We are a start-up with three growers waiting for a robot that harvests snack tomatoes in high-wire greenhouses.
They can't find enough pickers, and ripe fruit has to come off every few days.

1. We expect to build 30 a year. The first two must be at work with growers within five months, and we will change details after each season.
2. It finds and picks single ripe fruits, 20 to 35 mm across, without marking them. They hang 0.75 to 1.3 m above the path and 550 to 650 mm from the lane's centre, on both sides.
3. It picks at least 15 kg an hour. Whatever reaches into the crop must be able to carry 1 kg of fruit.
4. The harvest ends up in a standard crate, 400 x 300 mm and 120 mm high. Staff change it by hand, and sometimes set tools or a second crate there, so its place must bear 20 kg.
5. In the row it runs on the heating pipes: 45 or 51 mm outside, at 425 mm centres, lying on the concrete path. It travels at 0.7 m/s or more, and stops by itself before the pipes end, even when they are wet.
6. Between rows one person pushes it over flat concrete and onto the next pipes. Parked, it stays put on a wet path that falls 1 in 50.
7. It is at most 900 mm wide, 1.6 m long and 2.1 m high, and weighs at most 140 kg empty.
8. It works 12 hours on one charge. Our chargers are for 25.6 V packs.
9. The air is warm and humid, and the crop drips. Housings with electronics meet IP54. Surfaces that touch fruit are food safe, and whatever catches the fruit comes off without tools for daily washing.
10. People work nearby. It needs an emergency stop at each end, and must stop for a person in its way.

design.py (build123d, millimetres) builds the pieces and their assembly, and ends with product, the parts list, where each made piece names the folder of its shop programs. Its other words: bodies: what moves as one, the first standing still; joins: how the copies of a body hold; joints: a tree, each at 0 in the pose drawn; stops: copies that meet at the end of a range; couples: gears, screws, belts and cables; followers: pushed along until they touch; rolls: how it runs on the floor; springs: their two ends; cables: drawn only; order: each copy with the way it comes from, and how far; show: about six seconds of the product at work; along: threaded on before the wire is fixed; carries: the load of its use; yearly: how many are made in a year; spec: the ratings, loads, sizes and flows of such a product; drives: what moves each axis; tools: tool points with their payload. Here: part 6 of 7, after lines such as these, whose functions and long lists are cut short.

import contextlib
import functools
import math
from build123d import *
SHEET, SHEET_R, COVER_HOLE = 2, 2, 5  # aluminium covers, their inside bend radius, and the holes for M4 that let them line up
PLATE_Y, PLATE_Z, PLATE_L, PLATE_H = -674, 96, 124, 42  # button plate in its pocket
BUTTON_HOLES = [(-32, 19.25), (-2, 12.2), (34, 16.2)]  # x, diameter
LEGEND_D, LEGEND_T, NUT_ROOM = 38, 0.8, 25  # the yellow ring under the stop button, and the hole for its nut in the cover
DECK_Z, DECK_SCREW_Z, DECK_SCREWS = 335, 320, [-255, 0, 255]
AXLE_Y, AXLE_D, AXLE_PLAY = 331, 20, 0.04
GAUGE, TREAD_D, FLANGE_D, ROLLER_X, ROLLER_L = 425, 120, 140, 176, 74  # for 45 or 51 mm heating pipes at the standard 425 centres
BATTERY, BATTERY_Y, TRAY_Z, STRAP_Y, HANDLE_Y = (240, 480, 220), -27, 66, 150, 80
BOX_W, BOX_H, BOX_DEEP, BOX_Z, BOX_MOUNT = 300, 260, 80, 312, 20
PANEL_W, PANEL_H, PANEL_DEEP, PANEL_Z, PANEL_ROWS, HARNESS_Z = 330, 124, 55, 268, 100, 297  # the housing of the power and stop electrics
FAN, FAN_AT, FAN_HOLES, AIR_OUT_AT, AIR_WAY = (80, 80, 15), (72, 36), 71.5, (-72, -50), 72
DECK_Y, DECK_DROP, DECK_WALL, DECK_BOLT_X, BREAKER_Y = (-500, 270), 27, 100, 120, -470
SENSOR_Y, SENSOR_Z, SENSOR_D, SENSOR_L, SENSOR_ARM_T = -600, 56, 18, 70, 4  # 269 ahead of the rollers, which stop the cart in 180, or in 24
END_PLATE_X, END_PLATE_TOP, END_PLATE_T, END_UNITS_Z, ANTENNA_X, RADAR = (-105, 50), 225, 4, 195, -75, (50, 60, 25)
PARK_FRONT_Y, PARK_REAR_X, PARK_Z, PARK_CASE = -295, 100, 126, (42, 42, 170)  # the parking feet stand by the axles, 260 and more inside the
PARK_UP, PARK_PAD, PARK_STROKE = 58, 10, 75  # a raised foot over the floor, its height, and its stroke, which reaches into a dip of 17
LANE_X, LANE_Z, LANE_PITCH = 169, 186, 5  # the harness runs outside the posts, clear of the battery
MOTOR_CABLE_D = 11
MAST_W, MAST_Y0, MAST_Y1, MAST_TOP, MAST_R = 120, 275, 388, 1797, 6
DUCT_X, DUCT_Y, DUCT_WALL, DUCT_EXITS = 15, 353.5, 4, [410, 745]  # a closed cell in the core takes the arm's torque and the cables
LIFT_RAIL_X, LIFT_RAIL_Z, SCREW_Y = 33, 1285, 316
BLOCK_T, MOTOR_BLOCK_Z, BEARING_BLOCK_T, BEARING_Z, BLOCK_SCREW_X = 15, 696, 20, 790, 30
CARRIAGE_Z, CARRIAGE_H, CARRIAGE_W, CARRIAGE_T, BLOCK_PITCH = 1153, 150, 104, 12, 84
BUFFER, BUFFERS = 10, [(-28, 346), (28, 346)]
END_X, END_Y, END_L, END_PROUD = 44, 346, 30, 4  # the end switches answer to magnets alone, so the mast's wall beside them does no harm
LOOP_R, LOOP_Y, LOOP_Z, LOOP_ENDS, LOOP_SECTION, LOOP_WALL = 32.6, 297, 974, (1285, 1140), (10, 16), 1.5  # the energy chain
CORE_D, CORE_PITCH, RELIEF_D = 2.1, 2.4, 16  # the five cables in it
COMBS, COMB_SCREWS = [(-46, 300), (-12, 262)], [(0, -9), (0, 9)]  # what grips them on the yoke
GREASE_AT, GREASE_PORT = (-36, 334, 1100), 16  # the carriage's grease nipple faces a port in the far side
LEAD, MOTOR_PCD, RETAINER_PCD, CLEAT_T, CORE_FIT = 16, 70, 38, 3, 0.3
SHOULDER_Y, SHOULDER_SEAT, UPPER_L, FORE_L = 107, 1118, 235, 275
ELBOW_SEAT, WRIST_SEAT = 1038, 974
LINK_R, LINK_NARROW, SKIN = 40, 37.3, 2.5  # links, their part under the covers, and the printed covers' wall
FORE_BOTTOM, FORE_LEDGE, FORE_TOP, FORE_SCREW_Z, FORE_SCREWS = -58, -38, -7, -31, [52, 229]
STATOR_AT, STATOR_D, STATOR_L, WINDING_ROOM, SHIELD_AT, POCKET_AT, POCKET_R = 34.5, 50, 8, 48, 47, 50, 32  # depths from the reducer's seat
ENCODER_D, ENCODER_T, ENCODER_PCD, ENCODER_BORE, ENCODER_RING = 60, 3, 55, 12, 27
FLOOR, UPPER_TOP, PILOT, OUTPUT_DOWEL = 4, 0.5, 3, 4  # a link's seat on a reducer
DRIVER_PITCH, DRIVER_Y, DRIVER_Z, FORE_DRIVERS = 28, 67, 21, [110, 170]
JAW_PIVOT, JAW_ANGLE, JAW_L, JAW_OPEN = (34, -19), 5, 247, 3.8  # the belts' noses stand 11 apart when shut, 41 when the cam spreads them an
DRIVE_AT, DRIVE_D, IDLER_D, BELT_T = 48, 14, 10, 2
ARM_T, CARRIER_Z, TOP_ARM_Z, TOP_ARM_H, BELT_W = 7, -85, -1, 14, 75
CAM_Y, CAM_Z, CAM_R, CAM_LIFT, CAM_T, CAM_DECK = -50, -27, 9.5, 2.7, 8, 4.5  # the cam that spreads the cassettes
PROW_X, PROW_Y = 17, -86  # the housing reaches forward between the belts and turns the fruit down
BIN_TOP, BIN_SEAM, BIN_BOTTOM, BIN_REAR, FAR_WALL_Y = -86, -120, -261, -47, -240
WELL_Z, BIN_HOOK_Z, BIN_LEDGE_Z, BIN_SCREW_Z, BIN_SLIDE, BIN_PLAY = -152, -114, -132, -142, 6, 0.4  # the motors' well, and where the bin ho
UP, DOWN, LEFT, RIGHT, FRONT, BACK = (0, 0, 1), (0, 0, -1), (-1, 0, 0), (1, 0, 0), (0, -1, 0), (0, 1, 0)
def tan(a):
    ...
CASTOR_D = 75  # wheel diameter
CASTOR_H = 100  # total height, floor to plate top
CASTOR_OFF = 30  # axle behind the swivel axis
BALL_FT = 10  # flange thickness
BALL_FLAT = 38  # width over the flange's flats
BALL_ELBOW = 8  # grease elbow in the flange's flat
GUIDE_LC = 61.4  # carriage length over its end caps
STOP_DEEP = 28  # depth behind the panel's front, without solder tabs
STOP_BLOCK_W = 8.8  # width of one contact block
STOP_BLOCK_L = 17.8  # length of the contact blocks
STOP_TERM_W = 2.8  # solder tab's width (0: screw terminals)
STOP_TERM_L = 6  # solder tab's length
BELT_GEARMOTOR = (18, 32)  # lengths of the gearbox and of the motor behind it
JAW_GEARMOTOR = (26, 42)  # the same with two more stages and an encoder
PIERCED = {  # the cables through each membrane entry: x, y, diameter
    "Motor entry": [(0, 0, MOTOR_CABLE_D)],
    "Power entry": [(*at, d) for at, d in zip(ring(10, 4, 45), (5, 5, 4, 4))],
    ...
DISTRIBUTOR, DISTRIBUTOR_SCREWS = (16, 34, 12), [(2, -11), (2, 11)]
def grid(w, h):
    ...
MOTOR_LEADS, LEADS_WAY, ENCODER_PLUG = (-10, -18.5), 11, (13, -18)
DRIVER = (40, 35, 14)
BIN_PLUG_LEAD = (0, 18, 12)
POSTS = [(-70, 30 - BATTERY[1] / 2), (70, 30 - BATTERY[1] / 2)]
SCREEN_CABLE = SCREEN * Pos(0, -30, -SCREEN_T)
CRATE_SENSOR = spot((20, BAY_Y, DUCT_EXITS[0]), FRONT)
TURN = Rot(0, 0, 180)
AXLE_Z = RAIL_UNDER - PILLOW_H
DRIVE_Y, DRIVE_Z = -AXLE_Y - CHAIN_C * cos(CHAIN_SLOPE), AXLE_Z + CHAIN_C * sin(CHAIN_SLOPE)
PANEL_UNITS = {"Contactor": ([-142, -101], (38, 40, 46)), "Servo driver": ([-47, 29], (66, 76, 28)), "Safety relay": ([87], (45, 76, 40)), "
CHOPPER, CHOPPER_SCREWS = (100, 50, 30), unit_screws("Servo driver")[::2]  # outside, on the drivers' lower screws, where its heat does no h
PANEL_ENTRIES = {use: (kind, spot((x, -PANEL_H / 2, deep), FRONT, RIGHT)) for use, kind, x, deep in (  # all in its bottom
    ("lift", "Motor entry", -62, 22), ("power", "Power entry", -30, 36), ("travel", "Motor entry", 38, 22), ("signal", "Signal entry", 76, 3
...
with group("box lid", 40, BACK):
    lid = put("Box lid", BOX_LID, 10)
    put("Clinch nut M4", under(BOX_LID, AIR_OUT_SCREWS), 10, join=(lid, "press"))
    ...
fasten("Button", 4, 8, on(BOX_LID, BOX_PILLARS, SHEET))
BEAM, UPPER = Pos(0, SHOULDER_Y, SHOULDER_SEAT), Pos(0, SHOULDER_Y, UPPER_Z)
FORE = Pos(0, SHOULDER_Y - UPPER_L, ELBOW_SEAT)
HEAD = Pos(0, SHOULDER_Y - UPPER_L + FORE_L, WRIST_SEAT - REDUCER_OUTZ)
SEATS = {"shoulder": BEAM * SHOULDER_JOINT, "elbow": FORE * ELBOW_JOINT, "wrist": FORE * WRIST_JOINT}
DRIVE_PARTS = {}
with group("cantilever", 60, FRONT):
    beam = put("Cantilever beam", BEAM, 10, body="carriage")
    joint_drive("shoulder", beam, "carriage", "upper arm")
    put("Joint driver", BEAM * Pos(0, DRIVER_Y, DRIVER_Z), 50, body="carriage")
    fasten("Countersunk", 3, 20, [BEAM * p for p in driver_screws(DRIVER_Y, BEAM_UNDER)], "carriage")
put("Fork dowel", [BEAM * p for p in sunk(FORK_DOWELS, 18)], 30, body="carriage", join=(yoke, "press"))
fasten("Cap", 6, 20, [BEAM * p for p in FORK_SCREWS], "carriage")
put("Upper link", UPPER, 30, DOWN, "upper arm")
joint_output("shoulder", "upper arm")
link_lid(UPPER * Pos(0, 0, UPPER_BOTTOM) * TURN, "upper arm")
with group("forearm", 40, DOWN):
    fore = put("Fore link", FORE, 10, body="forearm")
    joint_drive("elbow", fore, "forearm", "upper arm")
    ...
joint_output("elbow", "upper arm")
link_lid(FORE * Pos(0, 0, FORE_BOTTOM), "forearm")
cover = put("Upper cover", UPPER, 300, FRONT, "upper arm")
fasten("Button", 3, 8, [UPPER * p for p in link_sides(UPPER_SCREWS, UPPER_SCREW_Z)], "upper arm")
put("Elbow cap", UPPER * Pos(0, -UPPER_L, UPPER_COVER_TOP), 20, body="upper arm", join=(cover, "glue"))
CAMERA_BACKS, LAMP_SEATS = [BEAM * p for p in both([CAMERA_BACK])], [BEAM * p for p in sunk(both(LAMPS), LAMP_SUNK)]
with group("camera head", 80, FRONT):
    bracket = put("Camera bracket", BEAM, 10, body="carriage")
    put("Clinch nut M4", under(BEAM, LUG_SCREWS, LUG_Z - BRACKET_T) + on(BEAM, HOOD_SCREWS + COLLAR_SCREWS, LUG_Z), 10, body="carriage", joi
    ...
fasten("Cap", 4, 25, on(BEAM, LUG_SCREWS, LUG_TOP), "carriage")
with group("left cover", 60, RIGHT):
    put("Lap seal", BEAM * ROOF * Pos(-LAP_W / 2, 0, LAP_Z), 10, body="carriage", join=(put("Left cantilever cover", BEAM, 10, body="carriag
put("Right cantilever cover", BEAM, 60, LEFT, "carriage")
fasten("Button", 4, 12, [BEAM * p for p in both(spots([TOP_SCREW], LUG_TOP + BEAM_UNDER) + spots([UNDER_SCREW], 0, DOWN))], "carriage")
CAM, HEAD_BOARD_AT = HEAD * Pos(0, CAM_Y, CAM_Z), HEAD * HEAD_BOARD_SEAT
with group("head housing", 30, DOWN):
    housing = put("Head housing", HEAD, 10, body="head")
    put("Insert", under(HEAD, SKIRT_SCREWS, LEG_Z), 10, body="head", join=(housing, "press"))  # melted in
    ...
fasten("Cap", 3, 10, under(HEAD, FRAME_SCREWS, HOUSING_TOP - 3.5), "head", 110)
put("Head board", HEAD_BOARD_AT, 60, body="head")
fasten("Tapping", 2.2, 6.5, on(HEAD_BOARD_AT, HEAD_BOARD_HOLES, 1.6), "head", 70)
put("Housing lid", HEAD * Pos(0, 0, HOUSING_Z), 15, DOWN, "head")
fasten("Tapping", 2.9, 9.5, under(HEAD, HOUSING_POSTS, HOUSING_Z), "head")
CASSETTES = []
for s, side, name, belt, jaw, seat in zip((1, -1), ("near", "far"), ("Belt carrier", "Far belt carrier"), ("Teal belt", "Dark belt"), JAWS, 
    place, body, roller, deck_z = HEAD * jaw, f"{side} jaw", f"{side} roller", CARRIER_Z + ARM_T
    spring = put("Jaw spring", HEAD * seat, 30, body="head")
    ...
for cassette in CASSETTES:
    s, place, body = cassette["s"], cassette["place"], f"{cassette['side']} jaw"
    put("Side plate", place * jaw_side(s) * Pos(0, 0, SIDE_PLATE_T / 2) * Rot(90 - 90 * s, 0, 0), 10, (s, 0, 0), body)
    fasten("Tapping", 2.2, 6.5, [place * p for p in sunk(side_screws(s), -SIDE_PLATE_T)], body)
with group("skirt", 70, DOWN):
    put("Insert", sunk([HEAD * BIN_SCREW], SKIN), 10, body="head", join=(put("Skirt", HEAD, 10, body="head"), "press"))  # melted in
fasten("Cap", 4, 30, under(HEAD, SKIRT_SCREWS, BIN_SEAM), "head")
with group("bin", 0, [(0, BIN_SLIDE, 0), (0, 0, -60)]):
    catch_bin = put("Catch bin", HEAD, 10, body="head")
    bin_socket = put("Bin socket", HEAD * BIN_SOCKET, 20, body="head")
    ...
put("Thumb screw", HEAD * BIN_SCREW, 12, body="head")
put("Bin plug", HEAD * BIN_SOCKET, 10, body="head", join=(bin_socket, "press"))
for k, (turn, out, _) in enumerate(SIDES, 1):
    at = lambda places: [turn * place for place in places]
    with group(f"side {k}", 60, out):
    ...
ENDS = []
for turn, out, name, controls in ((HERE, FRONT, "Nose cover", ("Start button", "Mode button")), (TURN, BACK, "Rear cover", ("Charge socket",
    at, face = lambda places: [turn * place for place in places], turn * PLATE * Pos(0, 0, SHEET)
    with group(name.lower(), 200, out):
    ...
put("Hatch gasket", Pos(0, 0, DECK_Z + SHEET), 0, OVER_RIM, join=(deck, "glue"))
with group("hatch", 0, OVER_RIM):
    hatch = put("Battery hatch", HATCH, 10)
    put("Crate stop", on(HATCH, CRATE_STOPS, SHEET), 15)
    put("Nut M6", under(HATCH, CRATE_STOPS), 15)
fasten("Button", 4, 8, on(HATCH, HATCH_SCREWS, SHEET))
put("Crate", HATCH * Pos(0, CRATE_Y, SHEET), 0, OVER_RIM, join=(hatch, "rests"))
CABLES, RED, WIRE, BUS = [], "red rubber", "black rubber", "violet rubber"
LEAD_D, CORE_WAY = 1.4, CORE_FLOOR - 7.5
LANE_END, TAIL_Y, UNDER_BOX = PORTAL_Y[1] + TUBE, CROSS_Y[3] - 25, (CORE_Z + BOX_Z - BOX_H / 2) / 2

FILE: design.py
def cable(d, finish, *stretches):
    """Stretches of (body, corners) or (body, corners, radius). A corner without a radius is rounded by three diameters."""
    corners = [(body, Vector(point), (*radius, 3.1 * d)[0]) for body, points, *radius in stretches for point in points]
    runs = [b[1] - a[1] for a, b in zip(corners, corners[1:])]
    through = [(*corners[0][:2], runs[0])]
    for k, ((body, point, radius), a, b) in enumerate(zip(corners[1:], runs, runs[1:])):
        room = min(a.length / (2 if k else 1), b.length / (2 if k + 2 < len(runs) else 1)) - 0.1
        cut = min(radius * tan(a.get_angle(b) / 2), room)
        through += [(body, point - a.normalized() * cut, a), (body, point + b.normalized() * cut, b)] if cut > 0.3 else [(body, point, a)]
    through.append((*corners[-1][:2], runs[-1]))
    CABLES.append({"d": d, "finish": finish, "through": [[body, numbers(point), numbers(way.normalized())] for body, point, way in through]})


def fixed(d, finish, *points):
    cable(d, finish, ("frame", points))


def local(place, *points):
    return [(place * Pos(*point)).position for point in points]


def in_panel(*points):
    return local(PANEL, *points)


def terminal(name, k, end):
    """Where a lug meets the upper (1) or lower (-1) stud of a unit on the drive panel."""
    xs, (_, h, deep) = PANEL_UNITS[name]
    return in_panel((xs[k], end * h / 4, SHEET + deep + 3))[0]


def pierced(place, entry, k):
    """Where cable k passes a membrane entry of the housing that stands at place."""
    kind, hole = entry
    return local(place * hole, (*PIERCED[kind][k][:2], 0))[0]


def in_box(x, z, to, pole=0):
    """From inside a grommet into a terminal or plug of the safety board, or up to the computer. pole: -1 or 1, a terminal's left or right."""
    board, y = BOX * Pos(*IO_BOARD_AT, STANDOFF), BOX.position.Y + 20
    if to in IO_TERMINALS:
        u, v = IO_TERMINALS[to]
        return [(x, y - 5, z), *local(board, (u + 2.5 * pole, v - 13, 6), (u + 2.5 * pole, v - 4, 6))]
    if to in IO_PLUGS:
        high = 26 + 3.5 * list(IO_PLUGS).index(to)
        return [(x, BOX.position.Y + STANDOFF + high, z), *local(board, (*IO_PLUGS[to], high), (*IO_PLUGS[to], 7))]
    return [(x, y, z), *[(to, y, z)] * bool(to), (to or x, y, BOX_Z + 7)]


def lane(side, k, *ys):
    """Points of lane k in the harness that is tied to one side's posts."""
    return [Vector(side * (LANE_X + LANE_PITCH * (k % 3)), y, LANE_Z + LANE_PITCH * (k // 3)) for y in ys]


def to_box(side, k, y, to=0, pole=0):
    """From y along lane k, and through its entry."""
    x, _, z = pierced(BOX, BOX_ENTRIES["harness" if side > 0 else "screen"], k)
    return [*lane(side, k, y, LANE_END), (x, BOX.position.Y - 60, z), *in_box(x, z, to, pole)]


def from_tail(use, k):
    """From behind the box, under it, and up to an entry."""
    x, _, z = pierced(BOX, BOX_ENTRIES[use], k)
    return [(x, TAIL_Y, UNDER_BOX), (x, BOX.position.Y - 35, UNDER_BOX), (x, BOX.position.Y - 35, z)]


def from_box(k, to, pole=0):
    """Through the middle entry into the mast."""
    x, _, z = pierced(BOX, BOX_ENTRIES["mast"], k)
    return [*reversed(in_box(x, z, to, pole)), (x, CORE_WAY + HARNESS_Z - z, z)]


# ---- Power
PLUS, MINUS = [Vector(x, y + BATTERY_Y, TRAY_Z + SHEET + BATTERY[2] - 10) for x, y in POSTS]
level = lambda point, z=HARNESS_Z: Vector(point.X, point.Y, z)
main_in, main_out, link_a, link_b = (terminal("Contactor", k, end) for k, end in ((0, 1), (1, 1), (0, -1), (1, -1)))
lift_plus, travel_plus, lift_minus, travel_minus = (terminal("Servo driver", k, end) for end in (1, -1) for k in (0, 1))
arm_fuse, logic_fuse, charge_fuse, arm_out, logic_out, charge_out = (terminal("Fuse holder", k, end) for end in (1, -1) for k in range(3))
UNDER_PANEL, BEFORE_PANEL, BEHIND_PANEL, PAST_PANEL = PANEL_Z - PANEL_H / 2 - 26, PANEL_LID.position.Y - 15, -282, -PANEL_W / 2 - 5.5
LOWER_FACES = PANEL_Z - PANEL_UNITS["Servo driver"][1][1] / 2  # the sockets of drivers and relay


def into_panel(use, k, z=LOWER_FACES, under=UNDER_PANEL):
    """From below, through an entry, up to height z."""
    point = pierced(PANEL, PANEL_ENTRIES[use], k)
    return [level(point, under), level(point, z)]


def to_lane(point, k):
    """From a point to the height of lane k."""
    return [point, level(point, lane(1, k, 0)[0].Z)]


fixed(5, RED, PLUS, level(PLUS), (PLUS.X, BEHIND_PANEL, HARNESS_Z), (PAST_PANEL, BEHIND_PANEL, HARNESS_Z), (PAST_PANEL, BREAKER_Y, HARNESS_Z), (-32, BREAKER_Y, HARNESS_Z))
fixed(5, RED, (0, BREAKER_Y, DECK_Z - 42), (0, BREAKER_Y, 272), (-20, BEFORE_PANEL, 272), (-34, BEFORE_PANEL, UNDER_PANEL), *into_panel("power", 1, PANEL_Z - 32), *in_panel((-100, -32, 50), (-158, -32, 52), (-158, 10, 52)), main_in)
fixed(5, RED, link_a, link_b)
fixed(5, RED, main_out, *in_panel((-78, 19, 50)), lift_plus)
fixed(5, RED, lift_plus, travel_plus)
fixed(5, WIRE, MINUS, level(MINUS), (40, BEHIND_PANEL, HARNESS_Z), (10, BEHIND_PANEL, UNDER_PANEL - 6), *into_panel("power", 0, lift_minus.Z, UNDER_PANEL - 6), lift_minus)
fixed(5, WIRE, lift_minus, travel_minus)
fixed(4, RED, main_in, *in_panel((-142, 41, 50), (137, 41, 50)), logic_fuse)
fixed(4, RED, logic_fuse, charge_fuse)
fixed(4, RED, travel_plus, *in_panel((29, 43, 36), (122, 43, 30)), arm_fuse)
for finish, k, x, onward in ((RED, 3, -15, [*in_panel((-26, 0, 36)), lift_plus]), (WIRE, 2, 15, [lift_minus])):  # the chopper's leads
    lead = local(CHOPPER_BASE, (x, 5 - CHOPPER[1] / 2, 12))[0]
    fixed(4, finish, lead, level(lead, UNDER_PANEL), *into_panel("power", k), *onward)
TO_MINUS = [*in_panel((100, -46, 48), (29, -46, 48)), travel_minus]
for d, finish, k, inside, to, pole in ((3, WIRE, 0, TO_MINUS, "logic", 1), (3, RED, 1, [*in_panel((122, -34, 30)), arm_out], "drive", 1), (4, WIRE, 2, in_panel((100, -48, 36), (100, -38, 36)), "relay", 0),
                                       (3, BUS, 3, in_panel((100, -48, 16), (55, -48, 16), (55, -38, 16)), "driver bus", 0), (3, RED, 4, [*in_panel((137, -34, 30)), logic_out], "logic", -1)):
    way = into_panel("harness", k, PANEL_Z - 48, lane(1, k, 0)[0].Z)
    fixed(d, finish, *inside[::-1], *way[::-1], *to_box(1, k, way[0].Y, to, pole))
fixed(2.2, RED, logic_out, *in_panel((137, -14, 50), (100, 19, 50)), terminal("Safety relay", 0, 1))
fixed(2.2, WIRE, travel_minus, *in_panel((50, -19, 46)), terminal("Safety relay", 0, -1))
for x, y in ((50, 26), (-25, 30)):  # safe torque off, brake and brake release
    fixed(3, WIRE, *in_panel((72, y, 42), (72, y, 52), (x, y, 52), (x, y, 30)))
fixed(3, WIRE, *in_panel((72, 34, 42), (72, 34, 52), (-101, 34, 52), (-101, 34, 30), (-101, 19, 30)))  # the contactors' coils and mirror contacts
fixed(3, WIRE, *in_panel((-101, 19, 20), (-101, 34, 20), (-142, 34, 20), (-142, 19, 20)))
fixed(3, BUS, *in_panel((-4, 0, 16), (-14, 0, 16)))
fixed(MOTOR_CABLE_D, WIRE, *into_panel("travel", 0, under=170)[::-1], (86, BEFORE_PANEL, 170), (86, BEFORE_PANEL, 305), (45, DRIVE_Y, 305), (45, DRIVE_Y, DRIVE_Z + 57))
fixed(MOTOR_CABLE_D, WIRE, *into_panel("lift", 0, under=155)[::-1], (-62, -290, 155), *lane(-1, 7, -280, LANE_END + 30),
      (-100, 285, 340), (-36, 285, 440), (-36, SCREW_Y, 510), (-36, SCREW_Y, MOTOR_BLOCK_Z - 115))

# ---- Controls and sensors of the cart
TAB_END, STOP_SPLIT = STOP_DEEP + STOP_TERM_L, 46
FRONT_STOP, REAR_STOP = (local(stop, (0, 0, -STOP_SPLIT))[0] for stop, _ in ENDS)
for stop, _ in ENDS:  # the cable's cores, on the tabs of the stop's two contacts
    for x, y in grid(STOP_BLOCK_W, STOP_BLOCK_L - 1.6 * STOP_TERM_W):
        fixed(LEAD_D, WIRE, *local(stop, (x, y, -TAB_END), (x, y, -TAB_END - 4), (x / 6, y / 6, -STOP_SPLIT)))
fixed(4, WIRE, FRONT_STOP, (FRONT_STOP.X, -TAIL_Y, PLATE_Z), *to_lane(Vector(128, -TAIL_Y, PLATE_Z), 5), *to_box(1, 5, -TAIL_Y, "front"))
REAR_WAY, SENSOR_WAY, ANTENNA_WAY = from_tail("tail", 0), from_tail("tail", 1), from_tail("screen", 1)
fixed(4, WIRE, REAR_STOP, (REAR_STOP.X, TAIL_Y, PLATE_Z), (REAR_WAY[0][0], TAIL_Y, PLATE_Z), *REAR_WAY, *in_box(REAR_WAY[0][0], HARNESS_Z, "rear"))
for stop, x, deep in ((ENDS[0][0], -66, 34), (ENDS[0][0], -36, 22), (ENDS[1][0], -36, 24)):  # from the other controls to the stop's cable
    fixed(2.2, WIRE, *local(stop, (x, 0, -deep - LEGEND_T), (x, 0, -STOP_SPLIT), (-2, 0, -STOP_SPLIT)))
for finish, inside, k, dx in ((RED, [*in_panel((152, -34, 30)), charge_out], 7, -2.5), (WIRE, TO_MINUS, 8, 2.5)):  # to the charging socket
    x, y, way = dx - BUTTON_HOLES[0][0], TAIL_Y - 20 + dx, into_panel("harness", k - 2, PANEL_Z - 48, lane(1, k, 0)[0].Z - 4)
    fixed(4, finish, *inside[::-1], *way[::-1], *lane(1, k, way[0].Y, LANE_END), (108 + dx, 350, UNDER_BOX), (108 + dx, y, UNDER_BOX), (x, y, UNDER_BOX), (x, y, PLATE_Z + 10), (x, -PLATE_Y + SHEET - 26, PLATE_Z))
fixed(5, WIRE, *local(SCREEN_CABLE, (0, 0, 0), (0, 0, -40)), (-60, -TAIL_Y, HARNESS_Z), (-150, -TAIL_Y, HARNESS_Z), *to_box(-1, 0, -TAIL_Y + 20))
SENSOR_TOP, OVER_PLATE = Vector(GAUGE / 2, SENSOR_Y, SENSOR_Z + SENSOR_L), END_PLATE_TOP + 15
LANE_START, RADAR_TOP = lane(1, 6, -TAIL_Y - 10)[0], local(RADAR_AT, (RADAR[0] / 2, 0, RADAR[2] / 2))[0]
for turn, onward in ((HERE, to_box(1, 6, -TAIL_Y + 20, "front end")), (TURN, [(-120, TAIL_Y, UNDER_BOX), *SENSOR_WAY, *in_box(SENSOR_WAY[0][0], HARNESS_Z, "rear end")])):
    fixed(4, WIRE, *local(turn, SENSOR_TOP, level(SENSOR_TOP, LANE_START.Z), LANE_START), *onward)
FOOT_LEAD = PARK_CASE[2] - 15
fixed(4, WIRE, RADAR_TOP, level(RADAR_TOP, OVER_PLATE), (132, -TAIL_Y - 10, OVER_PLATE), (132, BEFORE_PANEL, UNDER_PANEL), *into_panel("signal", 0))
fixed(4, WIRE, *local(TURN, RADAR_TOP, level(RADAR_TOP, OVER_PLATE), (0, -TAIL_Y + 15, OVER_PLATE)), *lane(1, 10, TAIL_Y - 15, -362), (125, -362, UNDER_PANEL - 5), *into_panel("signal", 1, under=UNDER_PANEL - 5))
fixed(4, WIRE, *local(PARKS[0], (0, -PARK_CASE[1] / 2, FOOT_LEAD), (0, -40, FOOT_LEAD), (0, -40, UNDER_PANEL - PARK_Z)), *into_panel("signal", 2))
fixed(4, WIRE, *local(PARKS[1], (0, PARK_CASE[1] / 2, FOOT_LEAD), (0, 40, FOOT_LEAD)), *lane(1, 9, LANE_END + 20, -357), (125, -357, UNDER_PANEL), *into_panel("signal", 3))
fixed(3, WIRE, *local(ANTENNA, (0, 0, -14)), (-ANTENNA_X, TAIL_Y, END_UNITS_Z), *ANTENNA_WAY, (ANTENNA_WAY[0][0], BOX.position.Y + 14, HARNESS_Z), *local(BOX, (90, -49, 14)))  # to the router
fixed(2.2, WIRE, *local(BOX, (FAN_AT[0] - FAN[0] / 2, FAN_AT[1] - 30, 74), (-10, FAN_AT[1] - 30, 74), (-10, -88, 74), (-10, -88, 14), (-22, -88, 14)))  # the fan, from the converter
END_TAIL, EXIT_Y = END_PROUD - END_L, DUCT_Y - 11
fixed(3, WIRE, *from_box(5, "crate"), (0, CORE_WAY - 4.5, DUCT_EXITS[0]), (0, EXIT_Y, DUCT_EXITS[0]), *local(CRATE_SENSOR, (0, 0, -56), (0, 0, -36)))
fixed(3, WIRE, *from_box(6, "bottom"), (0, CORE_WAY - 4.5, DUCT_EXITS[1]), (0, EXIT_Y, DUCT_EXITS[1]), (END_X, END_Y, DUCT_EXITS[1]), (END_X, END_Y, BEARING_Z + END_TAIL))
fixed(3, WIRE, *from_box(7, "top"), (6, CORE_WAY, MAST_TOP + 21), (END_X, END_Y, MAST_TOP + 21), (END_X, END_Y, BLOCKS[2][0] - END_TAIL))
for points in ([(57, 7, 14), (57, -47, 14)], [(-22, -72, 14), (30, -72, 14)], [(-22, -55, 14), (-5, -55, 14), (-5, 30, 14), (7, 30, 14)]):  # converter, router and computer
    fixed(3, WIRE, *local(BOX, *points))
for finish, pole in ((RED, -1), (WIRE, 1)):
    fixed(2.2, finish, *local(BOX, (4 * pole - 112, -47, 14)), *in_box(112 - 4 * pole, HARNESS_Z, "converter", pole))
fixed(3, BUS, *in_box(-BOX_UNITS["Computer"][0][0] + BOX_UNITS["Computer"][1][0] / 2, BOX_Z + 72, "computer bus"))

# ---- Grease lines, to the nut and to the four guide blocks
(x, y, z), HOSE, BLOCK_END = GREASE_AT, "white plastic", (BLOCK_PITCH - GUIDE_LC) / 2
outlet, elbow_y = x + DISTRIBUTOR[0] / 2, SCREW_Y - (BALL_FLAT + BALL_ELBOW) / 2
cable(3, HOSE, ("carriage", [(outlet, y, z + 12), (-16, y, z + 12), (-16, elbow_y + 10, z + 12), (0, elbow_y, z + 18), (0, elbow_y, NUT_Z - (BALL_FT + BALL_ELBOW) / 2)]))
for e in (1, -1):
    u, to_block = LIFT_RAIL_X + 1.6 * e, lambda x: [(x, y - 3, CARRIAGE_Z), (x, SEAT_Y - 21, CARRIAGE_Z), (x, SEAT_Y - 21, CARRIAGE_Z + e * BLOCK_END)]
    cable(3, HOSE, ("carriage", [(-u, y - 3, z + DISTRIBUTOR[1] / 2), *to_block(-u)]))
    cable(3, HOSE, ("carriage", [(outlet, y, z - 4 * e), (u, y - 3, z - 4 * e), *to_block(u)]))

# ---- Up the mast's duct, down the energy chain, over the yoke and through the joints
# The chain's bend travels half as far as the carriage. Its two legs, which change their length, are drawn as cables
BEND_Y = (MAST_Y0 + SHEET + STRIP_Y) / 2
for x, z, body in zip((LOOP_R, -LOOP_R), LOOP_ENDS, ("frame", "carriage")):
    cable(LOOP_SECTION[0], "black plastic", (body, [(x, LOOP_Y, z)]), ("chain loop", [(x, LOOP_Y, LOOP_Z)]))

def to_beam(k, to, pole=0):
    """Core k of the five, from the box to the comb on the yoke's tongue."""
    x, z, top = CORE_PITCH * (2 - k), YOKE_TOP + COMB_LOWEST + CORE_PITCH * k, MAST_TOP + 9 + 1.5 * k
    y, ((leg, comb), (tongue, last)) = LOOP_Y + x, COMBS
    return [("frame", [*from_box(k, to, pole), (x, CORE_WAY, top), (x + 22, CORE_WAY - 16, top), (LOOP_R, y, top), (LOOP_R, y, LOOP_ENDS[0])]),
            ("chain loop", [(LOOP_R, y, LOOP_Z - LOOP_R), (-LOOP_R, y, LOOP_Z - LOOP_R)], LOOP_R),
            ("carriage", [(-LOOP_R, y, LOOP_ENDS[1]), (-LOOP_R, y, z), (-LOOP_R, comb + 20, z), (leg, comb + 20, z), (leg, BEND_Y, z), (tongue, BEND_Y, z), (tongue, last - 12, z)])]


def socket(link, y, z, x):
    """The top of a joint driver that stands at y, z."""
    return [local(link, (x, y + end * 13, z + DRIVER[2] - 2))[0] for end in (-1, 1)]


def head_plug(name, z, x=0):
    """From height z in the head up into a socket of its board."""
    end = local(HEAD_BOARD_AT * Pos(x, 0), (*HEAD_PLUGS[name], 7))[0]
    return [level(end, HEAD.position.Z + z), end]


FORE_FLOOR = FORE_BOTTOM + FLOOR
for k, finish in enumerate((RED, WIRE, BUS)):
    x = 2.4 * (k - 1)
    shoulder, (elbow, wrist) = socket(BEAM, DRIVER_Y, DRIVER_Z, x), (socket(FORE, y, FORE_FLOOR, x) for y in FORE_DRIVERS)
    cable(CORE_D, finish, *to_beam(k, "arm bus" if finish == BUS else "arm", 2 * k - 1), ("carriage", [level(shoulder[1], YOKE_TOP + COMB_LOWEST + CORE_PITCH * k), shoulder[1]]))
    cable(CORE_D, finish, ("carriage", [shoulder[0], *local(BEAM, (x, DRIVER_Y - 13, 60), (x, 0, 60))]), ("upper arm", local(UPPER, (x, 0, -20), (x, -UPPER_L - 1, -20))),
          ("forearm", [*local(FORE, (x, -1, FORE_FLOOR), (x, 45, FORE_FLOOR), (x, 72, -28), (x, FORE_DRIVERS[0] - 13, -28)), elbow[0]]))
    cable(CORE_D, finish, ("forearm", [elbow[1], level(elbow[1], ELBOW_SEAT - 30), level(wrist[0], ELBOW_SEAT - 30), wrist[0]]))
    cable(CORE_D, finish, ("forearm", [wrist[1], *local(FORE, (x, FORE_DRIVERS[1] + 13, -9.5), (x, FORE_L + 1, -9.5))]), ("head", [*local(HEAD, (x, 1, -42)), *head_plug("arm", -42, 4 * (k - 1))]))
for name, body, link, y, z, way in (("shoulder", "carriage", BEAM, DRIVER_Y, DRIVER_Z, [(58, 56)]), ("elbow", "forearm", FORE, FORE_DRIVERS[0], FORE_FLOOR, [(45, FORE_FLOOR - 0.4), (72, -28), (97, -28)]),
                                    ("wrist", "forearm", FORE, FORE_DRIVERS[1], FORE_FLOOR, [(183, -9.6)])):
    (u, v), (plug_u, plug_v), run = MOTOR_LEADS, ENCODER_PLUG, -ENCODER_AT - ENCODER_T - 2.6
    leads = [[(u + CORE_PITCH * (k - 1.5), -v, 1 - SHIELD_AT), (u + CORE_PITCH * (k - 1.5), -v, run)] for k in range(4)] + [[(plug_u, 3 - plug_v, run)]]
    for finish, lead in zip((RED, RED, RED, WIRE, WIRE), leads):  # a core of 1 mm2 for each phase, the Hall sensors' lead and the encoder's
        points = local(SEATS[name], *lead)
        x = points[0].X
        end = socket(link, y, z, x)[name == "wrist"]
        cable(CORE_D, finish, (body, [*points, *local(link, *[(x, end.Y - link.position.Y if (a, b) == way[-1] else a, b) for a, b in way]), end]))
for k, (s, back) in enumerate(zip((1, -1), CAMERA_BACKS)):
    rear, z = local(back, (0, 0, -22))[0], YOKE_TOP + COMB_LOWEST + CORE_PITCH * (3 + k)
    cable(CORE_D, WIRE, *to_beam(3 + k, -30 - 5 * k), ("carriage", [(s * 21.5, 170, z), (s * 21.5, -60, rear.Z), rear, back.position]))
    front_lamp, rear_lamp = sorted((seat for seat in LAMP_SEATS if seat.position.X * s > 0), key=lambda seat: seat.position.Y)
    for finish, e in ((RED, 1), (WIRE, -1)):
        plug, z = socket(BEAM, DRIVER_Y, DRIVER_Z, s * 11 + e)[1], YOKE_TOP + 8 + e
        cable(LEAD_D, finish, ("carriage", [plug, level(plug, z), (s * 24.5, 150, z), (s * 24.5, -50, z), *local(rear_lamp, (-1, e, -45), (-1, e, -5))]))
        cable(LEAD_D, finish, ("carriage", [*local(rear_lamp, (1, e, -5), (1, e, -58)), *local(front_lamp, (0, e, -58), (0, e, -5))]))

# ---- Head
BESIDE, WELL_LANE = PROW_X - SKIN - 1.7, WELL_Z + 6  # past the jaw motor, and along the well's floor
(_, sensor_y, sensor_z), jaw_end = (FRUIT_SENSOR * Pos(0, 0, -18)).position, JAW_MOTOR.position.Z - sum(JAW_GEARMOTOR) - 2
cable(CORE_D, WIRE, ("head", [*local(HEAD, *[(x, y, sensor_z) for x, y in ((0, sensor_y), (0, CAM_Y - 14), (BESIDE, CAM_Y - 9), (BESIDE, 0))]), *head_plug("fruit", sensor_z)]))
for d, finish, e in ((LEAD_D, RED, -2), (CORE_D, WIRE, 0), (LEAD_D, WIRE, 2)):  # the jaw motor's two leads, and its encoder's between them
    low, high = jaw_end - 8 - e, -56 - e
    cable(d, finish, ("head", [*local(HEAD, (0, CAM_Y + e, jaw_end), (0, CAM_Y + e, low), (BESIDE, CAM_Y - 18 - e, low), (BESIDE, CAM_Y - 18 - e, high), (BESIDE, 0, high)), *head_plug("jaws", high, e)]))
(x, y, z), (skirt_x, skirt_y, _), bin_plug = HOUSING_GLAND.position, SKIRT_CABLES[0].position, (BIN_SOCKET * Pos(*BIN_PLUG_LEAD)).position
SPLIT, PIGTAIL, SKIRT_LANE = (10, PROW_Y + 12, WELL_LANE + 10), SKIRT_CABLES[1].position, BIN_SEAM + 10
for s, name, onward in ((1, "belts", [(*SPLIT[:2], BIN_SEAM), SPLIT]),
                        (-1, "flap", [(0, CAM_Y - 14, SKIRT_LANE - 5), (-14, CAM_Y - 6, SKIRT_LANE), level(PIGTAIL, SKIRT_LANE), level(PIGTAIL, bin_plug.Z), bin_plug])):  # the two loops
    u, v = x + 1.7 * s, skirt_x + 1.7 * s
    cable(3.2, WIRE, ("head", [*head_plug(name, z)[::-1], *local(HEAD, (u, y - 10, z), (u, y + 8.5, z))]),
          ("head", local(HEAD, (u, y + 8.5, z - 22), (u, y + 8.5 + 4 * s, -110), (v, 22, -156 - 4 * s), (v, skirt_y, -156)), 40),
          ("head", local(HEAD, (v, skirt_y, SKIRT_LANE), (v - 2, CAM_Y + 5, SKIRT_LANE), (v - 13, CAM_Y - 7, SKIRT_LANE), *onward)))
cable(3.2, WIRE, ("head", [*local(HEAD * BIN_SOCKET, (0, 0, -12), (0, 0, -18), (8, -16, -28)), *local(HEAD * FLAP_MOTOR, (36, 0, 20), (36, 0, 0))]))
for jaw, body in zip(JAWS, ("near jaw", "far jaw")):
    for finish, e in ((RED, 1), (WIRE, -1)):
        end = (jaw * Pos(0, e - DRIVE_AT, CARRIER_Z - sum(BELT_GEARMOTOR) - 2)).position
        cable(LEAD_D, finish, ("head", local(HEAD * Pos(0, 0.8 * e), SPLIT, (*SPLIT[:2], WELL_LANE))), (body, local(HEAD, level(end, WELL_LANE), end)))


# ==== Joints and drives
def joint(name, on, moves, place, axis, kind="hinge", **more):
    return {"name": name, "type": kind, "on": on, "moves": moves, "at": numbers(place.position), "axis": numbers(axis), **more}


RATIO, LIFT_RANGE = 80, [BEARING_Z + BUFFER - CARRIAGE_Z + CARRIAGE_H / 2, BLOCKS[2][0] - BUFFER - CARRIAGE_Z - CARRIAGE_H / 2]
JOINTS = [
    joint("travel", "frame", "front axle", Pos(0, -AXLE_Y, AXLE_Z), RIGHT),
    joint("travel shaft", "frame", "travel shaft", TRAVEL_MOTOR, RIGHT),
    joint("rear axle", "frame", "rear axle", Pos(0, AXLE_Y, AXLE_Z), RIGHT),
    joint("lift", "frame", "carriage", SCREW_AXIS(CARRIAGE_Z), UP, "slide", range=LIFT_RANGE),
    joint("chain loop", "frame", "chain loop", Pos(0, LOOP_Y, LOOP_Z), UP, "slide", range=[end / 2 for end in LIFT_RANGE]),
    joint("lift screw", "frame", "lift screw", SCREW_AXIS(BEARING_Z), UP),
    joint("shoulder", "carriage", "upper arm", UPPER, UP, range=[-120, 120]),
    joint("elbow", "upper arm", "forearm", FORE, UP, range=[-180, 180]),
    joint("wrist", "forearm", "head", HEAD, UP, range=[-150, 150]),  # with the arm folded, the controller stops at 135, before the bin meets the mast
    *[joint(f"{name} rotor", body, f"{name} rotor", SEATS[name], UP) for name, body in (("shoulder", "carriage"), ("elbow", "forearm"), ("wrist", "forearm"))],
    joint("jaws", "head", "cam", CAM, UP, range=[0, 90]),
    joint("flap", "head", "flap", HEAD * FLAP, RIGHT, range=[0, 80]),
]
COUPLES = [
    {"follows": "travel shaft", "drive": "travel", "between": ["Motor sprocket-1", "Axle sprocket-1"], "belt": "Chain-1"},
    {"follows": "rear axle", "drive": "travel", "between": ["Axle sprocket-3", "Axle sprocket-2"], "belt": "Axle chain-1"},
    {"follows": "chain loop", "drive": "lift", "ratio": 0.5, "cable": True},
    {"follows": "lift screw", "drive": "lift", "ratio": -360 / LEAD, "between": ["Ball screw-1", "Ball nut-1"], "unit": True},
    *[{"follows": f"{name} rotor", "drive": name, "ratio": -RATIO, "between": [reducer[2], reducer[1]], "unit": True} for name, (_, reducer) in DRIVE_PARTS.items()],
]
DRIVES = [
    {"joint": "travel", "by": ["Travel motor-1", "Travel shaft-1"], "rated": 14, "peak": 36, "speed": 800, "brake": True},
    {"joint": "lift", "by": ["Lift motor-1", "Lift shaft-1"], "rated": 225, "peak": 670, "speed": 400, "brake": True},
    *[{"joint": name, "by": DRIVE_PARTS[name][0], "rated": 7.8, "peak": 23, "speed": speed} for name, speed in (("shoulder", 180), ("elbow", 300), ("wrist", 360))],
    {"joint": "jaws", "by": jaw_motor[::2], "rated": 0.5, "peak": 1.2, "speed": 300},
    {"joint": "flap", "by": flap_motor, "rated": 1, "peak": 2, "speed": 60, "brake": True},  # its worm holds without current
]
STOPS = [{"joint": "lift", "at": at, "between": ["Carriage plate-1", f"Lift buffer-{k}"]} for k, at in zip((1, 3), LIFT_RANGE)]
STOPS += [{"joint": "jaws", "at": at, "between": cam_pin + frame} for at in (0, 90)]
for k, place in enumerate(CASTORS, 1):
    JOINTS += [joint(f"castor swivel {k}", "frame", f"castor fork {k}", place, UP),
               joint(f"castor wheel {k}", f"castor fork {k}", f"castor wheel {k}", place * Pos(-CASTOR_OFF, 0, CASTOR_D / 2 - CASTOR_H), RIGHT)]
for name, (place, parts, _) in FEET.items():
    JOINTS.append(joint(name, "frame", name, place, DOWN, "slide", range=[0, PARK_STROKE]))
    DRIVES.append({"joint": name, "by": parts, "rated": 400, "peak": 500, "speed": 60})  # it only lifts the foot and holds it up
    STOPS += [{"joint": name, "at": at, "between": parts} for at in (0, PARK_STROKE)]
for cassette in CASSETTES:
    side, place, way = cassette["side"], cassette["place"], (0, 0, cassette["s"])
    JOINTS += [joint(f"{side} jaw", "head", f"{side} jaw", place, way, range=[0, JAW_OPEN]),
               joint(f"{side} belt", f"{side} jaw", f"{side} roller", place * Pos(0, -DRIVE_AT), -Vector(way)),
               joint(f"{side} idler", f"{side} jaw", f"{side} idler", place * Pos(0, -JAW_L), -Vector(way))]
    COUPLES.append({"follows": f"{side} idler", "drive": f"{side} belt", "between": cassette["rollers"], "belt": cassette["belt"]})
    DRIVES.append({"joint": f"{side} belt", "by": cassette["motor"], "rated": 0.07, "peak": 0.2, "speed": 2400})
    STOPS += [{"joint": f"{side} jaw", "at": at, "between": pair} for at, pair in zip((0, JAW_OPEN), cassette["stops"])]

if __name__ == "__main__":
    part = {name: MAKERS[name]() for name in PLACES}
    assembly = Compound(children=[
        *[place * part["Rail"] for place in PLACES["Rail"]],  # Rail
        *[place * part["Cross tube"] for place in PLACES["Cross tube"]],  # Cross tube
        *[place * part["Outrigger"] for place in PLACES["Outrigger"]],  # Outrigger
        *[place * part["Castor pad"] for place in PLACES["Castor pad"]],  # Castor pad
        *[place * part["Motor plate"] for place in PLACES["Motor plate"]],  # Motor plate
        *[place * part["Weld bush"] for place in PLACES["Weld bush"]],  # Weld bush
        *[place * part["Post"] for place in PLACES["Post"]],  # Post
        *[place * part["Skirt tab"] for place in PLACES["Skirt tab"]],  # Skirt tab
        *[place * part["Cover tab"] for place in PLACES["Cover tab"]],  # Cover tab
        *[place * part["Deck beam"] for place in PLACES["Deck beam"]],  # Deck beam
        *[place * part["Sensor arm"] for place in PLACES["Sensor arm"]],  # Sensor arm
        *[place * part["End plate"] for place in PLACES["End plate"]],  # End plate
        *[place * part["Mast foot"] for place in PLACES["Mast foot"]],  # Mast foot
        *[place * part["Mast cheek"] for place in PLACES["Mast cheek"]],  # Mast cheek
        *[place * part["Foot plate"] for place in PLACES["Foot plate"]],  # Foot plate
        *[place * part["Rivet nut"] for place in PLACES["Rivet nut"]],  # Rivet nut
        *[place * part["Castor plate"] for place in PLACES["Castor plate"]],  # Castor plate
        *[place * part["Castor fork"] for place in PLACES["Castor fork"]],  # Castor fork
        *[place * part["Castor wheel"] for place in PLACES["Castor wheel"]],  # Castor wheel
        *[place * part["Button screw M8x20"] for place in PLACES["Button screw M8x20"]],  # Button screw M8x20
        *[place * part["Lock nut M8"] for place in PLACES["Lock nut M8"]],  # Lock nut M8
        *[place * part["Drive panel"] for place in PLACES["Drive panel"]],  # Drive panel
        *[place * part["Panel end"] for place in PLACES["Panel end"]],  # Panel end
        *[place * part["Motor entry"] for place in PLACES["Motor entry"]],  # Motor entry
        *[place * part["Power entry"] for place in PLACES["Power entry"]],  # Power entry
        *[place * part["Signal entry"] for place in PLACES["Signal entry"]],  # Signal entry
        *[place * part["Harness entry"] for place in PLACES["Harness entry"]],  # Harness entry
        *[place * part["Clinch nut M4"] for place in PLACES["Clinch nut M4"]],  # Clinch nut M4
        *[place * part["Panel standoff"] for place in PLACES["Panel standoff"]],  # Panel standoff
        *[place * part["Contactor"] for place in PLACES["Contactor"]],  # Contactor
        *[place * part["Servo driver"] for place in PLACES["Servo driver"]],  # Servo driver
        *[place * part["Safety relay"] for place in PLACES["Safety relay"]],  # Safety relay
        *[place * part["Fuse holder"] for place in PLACES["Fuse holder"]],  # Fuse holder
        *[place * part["Button screw M4x8"] for place in PLACES["Button screw M4x8"]],  # Button screw M4x8
        *[place * part["Panel pillar"] for place in PLACES["Panel pillar"]],  # Panel pillar
        *[place * part["Button screw M4x16"] for place in PLACES["Button screw M4x16"]],  # Button screw M4x16
        *[place * part["Brake chopper"] for place in PLACES["Brake chopper"]],  # Brake chopper
        *[place * part["Button screw M4x14"] for place in PLACES["Button screw M4x14"]],  # Button screw M4x14
        *[place * part["Panel lid"] for place in PLACES["Panel lid"]],  # Panel lid
        *[place * part["Panel gasket"] for place in PLACES["Panel gasket"]],  # Panel gasket
        *[place * part["Axle"] for place in PLACES["Axle"]],  # Axle
        *[place * part["Axle key"] for place in PLACES["Axle key"]],  # Axle key
        *[place * part["Axle sprocket"] for place in PLACES["Axle sprocket"]],  # Axle sprocket
        *[place * part["Set screw M6x5"] for place in PLACES["Set screw M6x5"]],  # Set screw M6x5
        *[place * part["Pillow block"] for place in PLACES["Pillow block"]],  # Pillow block
        *[place * part["Pillow outer ring"] for place in PLACES["Pillow outer ring"]],  # Pillow outer ring
        *[place * part["Pillow inner ring"] for place in PLACES["Pillow inner ring"]],  # Pillow inner ring
        *[place * part["Washer M10"] for place in PLACES["Washer M10"]],  # Washer M10
        *[place * part["Cap screw M10x35"] for place in PLACES["Cap screw M10x35"]],  # Cap screw M10x35
        *[place * part["Roller spacer"] for place in PLACES["Roller spacer"]],  # Roller spacer
        *[place * part["Rail roller"] for place in PLACES["Rail roller"]],  # Rail roller
        *[place * part["End washer"] for place in PLACES["End washer"]],  # End washer
        *[place * part["Cap screw M8x16"] for place in PLACES["Cap screw M8x16"]],  # Cap screw M8x16
        *[place * part["Axle chain"] for place in PLACES["Axle chain"]],  # Axle chain
        *[place * part["Axle chain guard"] for place in PLACES["Axle chain guard"]],  # Axle chain guard
        *[place * part["Wear strip"] for place in PLACES["Wear strip"]],  # Wear strip
        *[place * part["Travel motor"] for place in PLACES["Travel motor"]],  # Travel motor
        *[place * part["Travel shaft"] for place in PLACES["Travel shaft"]],  # Travel shaft
        *[place * part["Washer M6"] for place in PLACES["Washer M6"]],  # Washer M6
        *[place * part["Cap screw M6x16"] for place in PLACES["Cap screw M6x16"]],  # Cap screw M6x16
        *[place * part["Motor key"] for place in PLACES["Motor key"]],  # Motor key
        *[place * part["Motor sprocket"] for place in PLACES["Motor sprocket"]],  # Motor sprocket
        *[place * part["Set screw M5x6"] for place in PLACES["Set screw M5x6"]],  # Set screw M5x6
        *[place * part["Chain"] for place in PLACES["Chain"]],  # Chain
        *[place * part["Chain guard"] for place in PLACES["Chain guard"]],  # Chain guard
        *[place * part["Insert"] for place in PLACES["Insert"]],  # Insert
        *[place * part["Button screw M4x10"] for place in PLACES["Button screw M4x10"]],  # Button screw M4x10
        *[place * part["Guard end"] for place in PLACES["Guard end"]],  # Guard end
        *[place * part["Rail sensor"] for place in PLACES["Rail sensor"]],  # Rail sensor
        *[place * part["Panel nut M18"] for place in PLACES["Panel nut M18"]],  # Panel nut M18
        *[place * part["Radar"] for place in PLACES["Radar"]],  # Radar
        *[place * part["Foot actuator"] for place in PLACES["Foot actuator"]],  # Foot actuator
        *[place * part["Foot rod"] for place in PLACES["Foot rod"]],  # Foot rod
        *[place * part["Foot spring"] for place in PLACES["Foot spring"]],  # Foot spring
        *[place * part["Parking foot"] for place in PLACES["Parking foot"]],  # Parking foot
        *[place * part["Button screw M5x12"] for place in PLACES["Button screw M5x12"]],  # Button screw M5x12
        *[place * part["Antenna"] for place in PLACES["Antenna"]],  # Antenna
        *[place * part["Thin nut M12x1"] for place in PLACES["Thin nut M12x1"]],  # Thin nut M12x1
        *[place * part["Battery tray"] for place in PLACES["Battery tray"]],  # Battery tray
        *[place * part["Battery"] for place in PLACES["Battery"]],  # Battery
        *[place * part["Battery strap"] for place in PLACES["Battery strap"]],  # Battery strap
        *[place * part["Cap screw M10x25"] for place in PLACES["Cap screw M10x25"]],  # Cap screw M10x25
        *[place * part["Crate deck"] for place in PLACES["Crate deck"]],  # Crate deck
        *[place * part["Breaker"] for place in PLACES["Breaker"]],  # Breaker
        *[place * part["Breaker boot"] for place in PLACES["Breaker boot"]],  # Breaker boot
        *[place * part["Button screw M3x8"] for place in PLACES["Button screw M3x8"]],  # Button screw M3x8
        *[place * part["Rear deck"] for place in PLACES["Rear deck"]],  # Rear deck
        *[place * part["Crate sensor"] for place in PLACES["Crate sensor"]],  # Crate sensor
        *[place * part["Far rear deck"] for place in PLACES["Far rear deck"]],  # Far rear deck
        *[place * part["Mast core"] for place in PLACES["Mast core"]],  # Mast core
        *[place * part["Duct grommet"] for place in PLACES["Duct grommet"]],  # Duct grommet
        *[place * part["Guide rail"] for place in PLACES["Guide rail"]],  # Guide rail
        *[place * part["Cap screw M4x16"] for place in PLACES["Cap screw M4x16"]],  # Cap screw M4x16
        *[place * part["Guide block"] for place in PLACES["Guide block"]],  # Guide block
        *[place * part["Ball screw"] for place in PLACES["Ball screw"]],  # Ball screw
        *[place * part["Ball nut"] for place in PLACES["Ball nut"]],  # Ball nut
        *[place * part["Nut bracket"] for place in PLACES["Nut bracket"]],  # Nut bracket
        *[place * part["Cap screw M4x20"] for place in PLACES["Cap screw M4x20"]],  # Cap screw M4x20
        *[place * part["Energy chain end"] for place in PLACES["Energy chain end"]],  # Energy chain end
        *[place * part["Carriage plate"] for place in PLACES["Carriage plate"]],  # Carriage plate
        *[place * part["End magnet"] for place in PLACES["End magnet"]],  # End magnet
        *[place * part["Bearing block"] for place in PLACES["Bearing block"]],  # Bearing block

        *[place * part["Inner ring 6001"] for place in PLACES["Inner ring 6001"]],  # Inner ring 6001
        *[place * part["Outer ring 6001"] for place in PLACES["Outer ring 6001"]],  # Outer ring 6001
        *[place * part["Bearing retainer"] for place in PLACES["Bearing retainer"]],  # Bearing retainer
        *[place * part["Lift buffer"] for place in PLACES["Lift buffer"]],  # Lift buffer
        *[place * part["End switch"] for place in PLACES["End switch"]],  # End switch
        *[place * part["Thin nut M8x1"] for place in PLACES["Thin nut M8x1"]],  # Thin nut M8x1
        *[place * part["Bearing spacer"] for place in PLACES["Bearing spacer"]],  # Bearing spacer
        *[place * part["Top block"] for place in PLACES["Top block"]],  # Top block
        *[place * part["Inner ring 6000"] for place in PLACES["Inner ring 6000"]],  # Inner ring 6000
        *[place * part["Outer ring 6000"] for place in PLACES["Outer ring 6000"]],  # Outer ring 6000
        *[place * part["Cable bush"] for place in PLACES["Cable bush"]],  # Cable bush
        *[place * part["Energy chain run"] for place in PLACES["Energy chain run"]],  # Energy chain run
        *[place * part["Circlip"] for place in PLACES["Circlip"]],  # Circlip
        *[place * part["Countersunk screw M6x20"] for place in PLACES["Countersunk screw M6x20"]],  # Countersunk screw M6x20
        *[place * part["Cap screw M4x12"] for place in PLACES["Cap screw M4x12"]],  # Cap screw M4x12
        *[place * part["Grease distributor"] for place in PLACES["Grease distributor"]],  # Grease distributor
        *[place * part["Energy chain bend"] for place in PLACES["Energy chain bend"]],  # Energy chain bend
        *[place * part["Motor block"] for place in PLACES["Motor block"]],  # Motor block
        *[place * part["Lift motor"] for place in PLACES["Lift motor"]],  # Lift motor
        *[place * part["Lift shaft"] for place in PLACES["Lift shaft"]],  # Lift shaft
        *[place * part["Cap screw M5x20"] for place in PLACES["Cap screw M5x20"]],  # Cap screw M5x20
        *[place * part["Coupling"] for place in PLACES["Coupling"]],  # Coupling
        *[place * part["Cap screw M3x12"] for place in PLACES["Cap screw M3x12"]],  # Cap screw M3x12
        *[place * part["Slot strip"] for place in PLACES["Slot strip"]],  # Slot strip
        *[place * part["Strip clamp"] for place in PLACES["Strip clamp"]],  # Strip clamp
        *[place * part["Countersunk screw M4x16"] for place in PLACES["Countersunk screw M4x16"]],  # Countersunk screw M4x16
        *[place * part["Nut M4"] for place in PLACES["Nut M4"]],  # Nut M4
        *[place * part["Yoke"] for place in PLACES["Yoke"]],  # Yoke
        *[place * part["Cable comb"] for place in PLACES["Cable comb"]],  # Cable comb
        *[place * part["Cap screw M4x50"] for place in PLACES["Cap screw M4x50"]],  # Cap screw M4x50
        *[place * part["Mast shell"] for place in PLACES["Mast shell"]],  # Mast shell
        *[place * part["Far mast shell"] for place in PLACES["Far mast shell"]],  # Far mast shell
        *[place * part["Port plug"] for place in PLACES["Port plug"]],  # Port plug
        *[place * part["Button screw M4x6"] for place in PLACES["Button screw M4x6"]],  # Button screw M4x6
        *[place * part["Mast cap"] for place in PLACES["Mast cap"]],  # Mast cap
        *[place * part["Mast grommet"] for place in PLACES["Mast grommet"]],  # Mast grommet
        *[place * part["Cap screw M8x25"] for place in PLACES["Cap screw M8x25"]],  # Cap screw M8x25
        *[place * part["Deck cleat"] for place in PLACES["Deck cleat"]],  # Deck cleat
        *[place * part["Button screw M5x10"] for place in PLACES["Button screw M5x10"]],  # Button screw M5x10
        *[place * part["Set screw M4x12"] for place in PLACES["Set screw M4x12"]],  # Set screw M4x12
        *[place * part["Mast stay"] for place in PLACES["Mast stay"]],  # Mast stay
        *[place * part["Box mount"] for place in PLACES["Box mount"]],  # Box mount
        *[place * part["Electronics box"] for place in PLACES["Electronics box"]],  # Electronics box
        *[place * part["Box end"] for place in PLACES["Box end"]],  # Box end
        *[place * part["Screen entry"] for place in PLACES["Screen entry"]],  # Screen entry
        *[place * part["Mast entry"] for place in PLACES["Mast entry"]],  # Mast entry
        *[place * part["Tail entry"] for place in PLACES["Tail entry"]],  # Tail entry
        *[place * part["Standoff"] for place in PLACES["Standoff"]],  # Standoff
        *[place * part["Computer"] for place in PLACES["Computer"]],  # Computer
        *[place * part["Converter"] for place in PLACES["Converter"]],  # Converter
        *[place * part["Router"] for place in PLACES["Router"]],  # Router
        *[place * part["Safety board"] for place in PLACES["Safety board"]],  # Safety board
        *[place * part["Button screw M3x6"] for place in PLACES["Button screw M3x6"]],  # Button screw M3x6
        *[place * part["Box pillar"] for place in PLACES["Box pillar"]],  # Box pillar
        *[place * part["Button screw M6x8"] for place in PLACES["Button screw M6x8"]],  # Button screw M6x8
        *[place * part["Box lid"] for place in PLACES["Box lid"]],  # Box lid
        *[place * part["Box gasket"] for place in PLACES["Box gasket"]],  # Box gasket
        *[place * part["Fan"] for place in PLACES["Fan"]],  # Fan
        *[place * part["Filter mat"] for place in PLACES["Filter mat"]],  # Filter mat
        *[place * part["Filter guard"] for place in PLACES["Filter guard"]],  # Filter guard
        *[place * part["Button screw M4x20"] for place in PLACES["Button screw M4x20"]],  # Button screw M4x20
        *[place * part["Cantilever beam"] for place in PLACES["Cantilever beam"]],  # Cantilever beam
        *[place * part["Stator"] for place in PLACES["Stator"]],  # Stator
        *[place * part["Reducer housing"] for place in PLACES["Reducer housing"]],  # Reducer housing
        *[place * part["Reducer output"] for place in PLACES["Reducer output"]],  # Reducer output
        *[place * part["Reducer input"] for place in PLACES["Reducer input"]],  # Reducer input
        *[place * part["Output dowel"] for place in PLACES["Output dowel"]],  # Output dowel
        *[place * part["Rotor carrier"] for place in PLACES["Rotor carrier"]],  # Rotor carrier
        *[place * part["Rotor"] for place in PLACES["Rotor"]],  # Rotor
        *[place * part["Button screw M3x14"] for place in PLACES["Button screw M3x14"]],  # Button screw M3x14
        *[place * part["Motor shield"] for place in PLACES["Motor shield"]],  # Motor shield
        *[place * part["Encoder head"] for place in PLACES["Encoder head"]],  # Encoder head
        *[place * part["Cap screw M2.5x8"] for place in PLACES["Cap screw M2.5x8"]],  # Cap screw M2.5x8
        *[place * part["Joint driver"] for place in PLACES["Joint driver"]],  # Joint driver
        *[place * part["Countersunk screw M3x20"] for place in PLACES["Countersunk screw M3x20"]],  # Countersunk screw M3x20
        *[place * part["Fork dowel"] for place in PLACES["Fork dowel"]],  # Fork dowel
        *[place * part["Cap screw M6x20"] for place in PLACES["Cap screw M6x20"]],  # Cap screw M6x20
        *[place * part["Upper link"] for place in PLACES["Upper link"]],  # Upper link
        *[place * part["Cable tube"] for place in PLACES["Cable tube"]],  # Cable tube
        *[place * part["Cap screw M3x10"] for place in PLACES["Cap screw M3x10"]],  # Cap screw M3x10
        *[place * part["Encoder ring"] for place in PLACES["Encoder ring"]],  # Encoder ring
        *[place * part["Ring nut"] for place in PLACES["Ring nut"]],  # Ring nut
        *[place * part["Link lid"] for place in PLACES["Link lid"]],  # Link lid
        *[place * part["Fore link"] for place in PLACES["Fore link"]],  # Fore link
        *[place * part["Countersunk screw M3x8"] for place in PLACES["Countersunk screw M3x8"]],  # Countersunk screw M3x8
        *[place * part["Head frame"] for place in PLACES["Head frame"]],  # Head frame
        *[place * part["Fore cover"] for place in PLACES["Fore cover"]],  # Fore cover
        *[place * part["Upper cover"] for place in PLACES["Upper cover"]],  # Upper cover
        *[place * part["Elbow cap"] for place in PLACES["Elbow cap"]],  # Elbow cap
        *[place * part["Camera bracket"] for place in PLACES["Camera bracket"]],  # Camera bracket
        *[place * part["Hood collar"] for place in PLACES["Hood collar"]],  # Hood collar
        *[place * part["Depth camera"] for place in PLACES["Depth camera"]],  # Depth camera
        *[place * part["Camera plate"] for place in PLACES["Camera plate"]],  # Camera plate
        *[place * part["Countersunk screw M3x6"] for place in PLACES["Countersunk screw M3x6"]],  # Countersunk screw M3x6
        *[place * part["Hood"] for place in PLACES["Hood"]],  # Hood
        *[place * part["Lamp board"] for place in PLACES["Lamp board"]],  # Lamp board
        *[place * part["Tapping screw 2.2x6.5"] for place in PLACES["Tapping screw 2.2x6.5"]],  # Tapping screw 2.2x6.5
        *[place * part["Lamp window"] for place in PLACES["Lamp window"]],  # Lamp window
        *[place * part["Cap screw M4x25"] for place in PLACES["Cap screw M4x25"]],  # Cap screw M4x25
        *[place * part["Left cantilever cover"] for place in PLACES["Left cantilever cover"]],  # Left cantilever cover
        *[place * part["Lap seal"] for place in PLACES["Lap seal"]],  # Lap seal
        *[place * part["Right cantilever cover"] for place in PLACES["Right cantilever cover"]],  # Right cantilever cover
        *[place * part["Button screw M4x12"] for place in PLACES["Button screw M4x12"]],  # Button screw M4x12
        *[place * part["Head housing"] for place in PLACES["Head housing"]],  # Head housing
        *[place * part["Fruit sensor"] for place in PLACES["Fruit sensor"]],  # Fruit sensor
        *[place * part["Angle gland"] for place in PLACES["Angle gland"]],  # Angle gland
        *[place * part["Gland nut"] for place in PLACES["Gland nut"]],  # Gland nut
        *[place * part["Jaw gearbox"] for place in PLACES["Jaw gearbox"]],  # Jaw gearbox
        *[place * part["Jaw motor"] for place in PLACES["Jaw motor"]],  # Jaw motor
        *[place * part["Jaw shaft"] for place in PLACES["Jaw shaft"]],  # Jaw shaft
        *[place * part["Cap screw M2.5x5"] for place in PLACES["Cap screw M2.5x5"]],  # Cap screw M2.5x5
        *[place * part["Jaw cam"] for place in PLACES["Jaw cam"]],  # Jaw cam
        *[place * part["Cam pin"] for place in PLACES["Cam pin"]],  # Cam pin
        *[place * part["Set screw M3x6"] for place in PLACES["Set screw M3x6"]],  # Set screw M3x6
        *[place * part["Head board"] for place in PLACES["Head board"]],  # Head board
        *[place * part["Housing lid"] for place in PLACES["Housing lid"]],  # Housing lid
        *[place * part["Tapping screw 2.9x9.5"] for place in PLACES["Tapping screw 2.9x9.5"]],  # Tapping screw 2.9x9.5
        *[place * part["Jaw spring"] for place in PLACES["Jaw spring"]],  # Jaw spring
        *[place * part["Belt carrier"] for place in PLACES["Belt carrier"]],  # Belt carrier
        *[place * part["Belt gearbox"] for place in PLACES["Belt gearbox"]],  # Belt gearbox
        *[place * part["Belt motor"] for place in PLACES["Belt motor"]],  # Belt motor
        *[place * part["Belt shaft"] for place in PLACES["Belt shaft"]],  # Belt shaft
        *[place * part["Drive roller"] for place in PLACES["Drive roller"]],  # Drive roller
        *[place * part["Set screw M3x5"] for place in PLACES["Set screw M3x5"]],  # Set screw M3x5
        *[place * part["Idler pin"] for place in PLACES["Idler pin"]],  # Idler pin
        *[place * part["Arm dowel"] for place in PLACES["Arm dowel"]],  # Arm dowel
        *[place * part["Idler"] for place in PLACES["Idler"]],  # Idler
        *[place * part["Teal belt"] for place in PLACES["Teal belt"]],  # Teal belt
        *[place * part["Top arm"] for place in PLACES["Top arm"]],  # Top arm
        *[place * part["Roller bush"] for place in PLACES["Roller bush"]],  # Roller bush
        *[place * part["Tapping screw 2.9x13"] for place in PLACES["Tapping screw 2.9x13"]],  # Tapping screw 2.9x13
        *[place * part["Cap screw M2x8"] for place in PLACES["Cap screw M2x8"]],  # Cap screw M2x8
        *[place * part["Pivot screw"] for place in PLACES["Pivot screw"]],  # Pivot screw
        *[place * part["Stop screw"] for place in PLACES["Stop screw"]],  # Stop screw
        *[place * part["Far belt carrier"] for place in PLACES["Far belt carrier"]],  # Far belt carrier
        *[place * part["Dark belt"] for place in PLACES["Dark belt"]],  # Dark belt
        *[place * part["Side plate"] for place in PLACES["Side plate"]],  # Side plate
        *[place * part["Skirt"] for place in PLACES["Skirt"]],  # Skirt
        *[place * part["Cap screw M4x30"] for place in PLACES["Cap screw M4x30"]],  # Cap screw M4x30
        *[place * part["Catch bin"] for place in PLACES["Catch bin"]],  # Catch bin
        *[place * part["Bin socket"] for place in PLACES["Bin socket"]],  # Bin socket
        *[place * part["Bin flap"] for place in PLACES["Bin flap"]],  # Bin flap
        *[place * part["Flap motor"] for place in PLACES["Flap motor"]],  # Flap motor
        *[place * part["Flap shaft"] for place in PLACES["Flap shaft"]],  # Flap shaft
        *[place * part["Cross pin"] for place in PLACES["Cross pin"]],  # Cross pin
        *[place * part["Cap screw M3x8"] for place in PLACES["Cap screw M3x8"]],  # Cap screw M3x8
        *[place * part["Flap pin"] for place in PLACES["Flap pin"]],  # Flap pin
        *[place * part["Thumb screw"] for place in PLACES["Thumb screw"]],  # Thumb screw
        *[place * part["Bin plug"] for place in PLACES["Bin plug"]],  # Bin plug
        *[place * part["Side panel"] for place in PLACES["Side panel"]],  # Side panel
        *[place * part["Bay liner"] for place in PLACES["Bay liner"]],  # Bay liner
        *[place * part["Clinch nut M3"] for place in PLACES["Clinch nut M3"]],  # Clinch nut M3
        *[place * part["Cover bracket"] for place in PLACES["Cover bracket"]],  # Cover bracket
        *[place * part["Tie rod"] for place in PLACES["Tie rod"]],  # Tie rod
        *[place * part["Tie collar"] for place in PLACES["Tie collar"]],  # Tie collar
        *[place * part["Fender"] for place in PLACES["Fender"]],  # Fender
        *[place * part["Nose cover"] for place in PLACES["Nose cover"]],  # Nose cover
        *[place * part["Cover spacer"] for place in PLACES["Cover spacer"]],  # Cover spacer
        *[place * part["Button plate"] for place in PLACES["Button plate"]],  # Button plate
        *[place * part["Button screw M3x10"] for place in PLACES["Button screw M3x10"]],  # Button screw M3x10
        *[place * part["Nut M3"] for place in PLACES["Nut M3"]],  # Nut M3
        *[place * part["Start button"] for place in PLACES["Start button"]],  # Start button
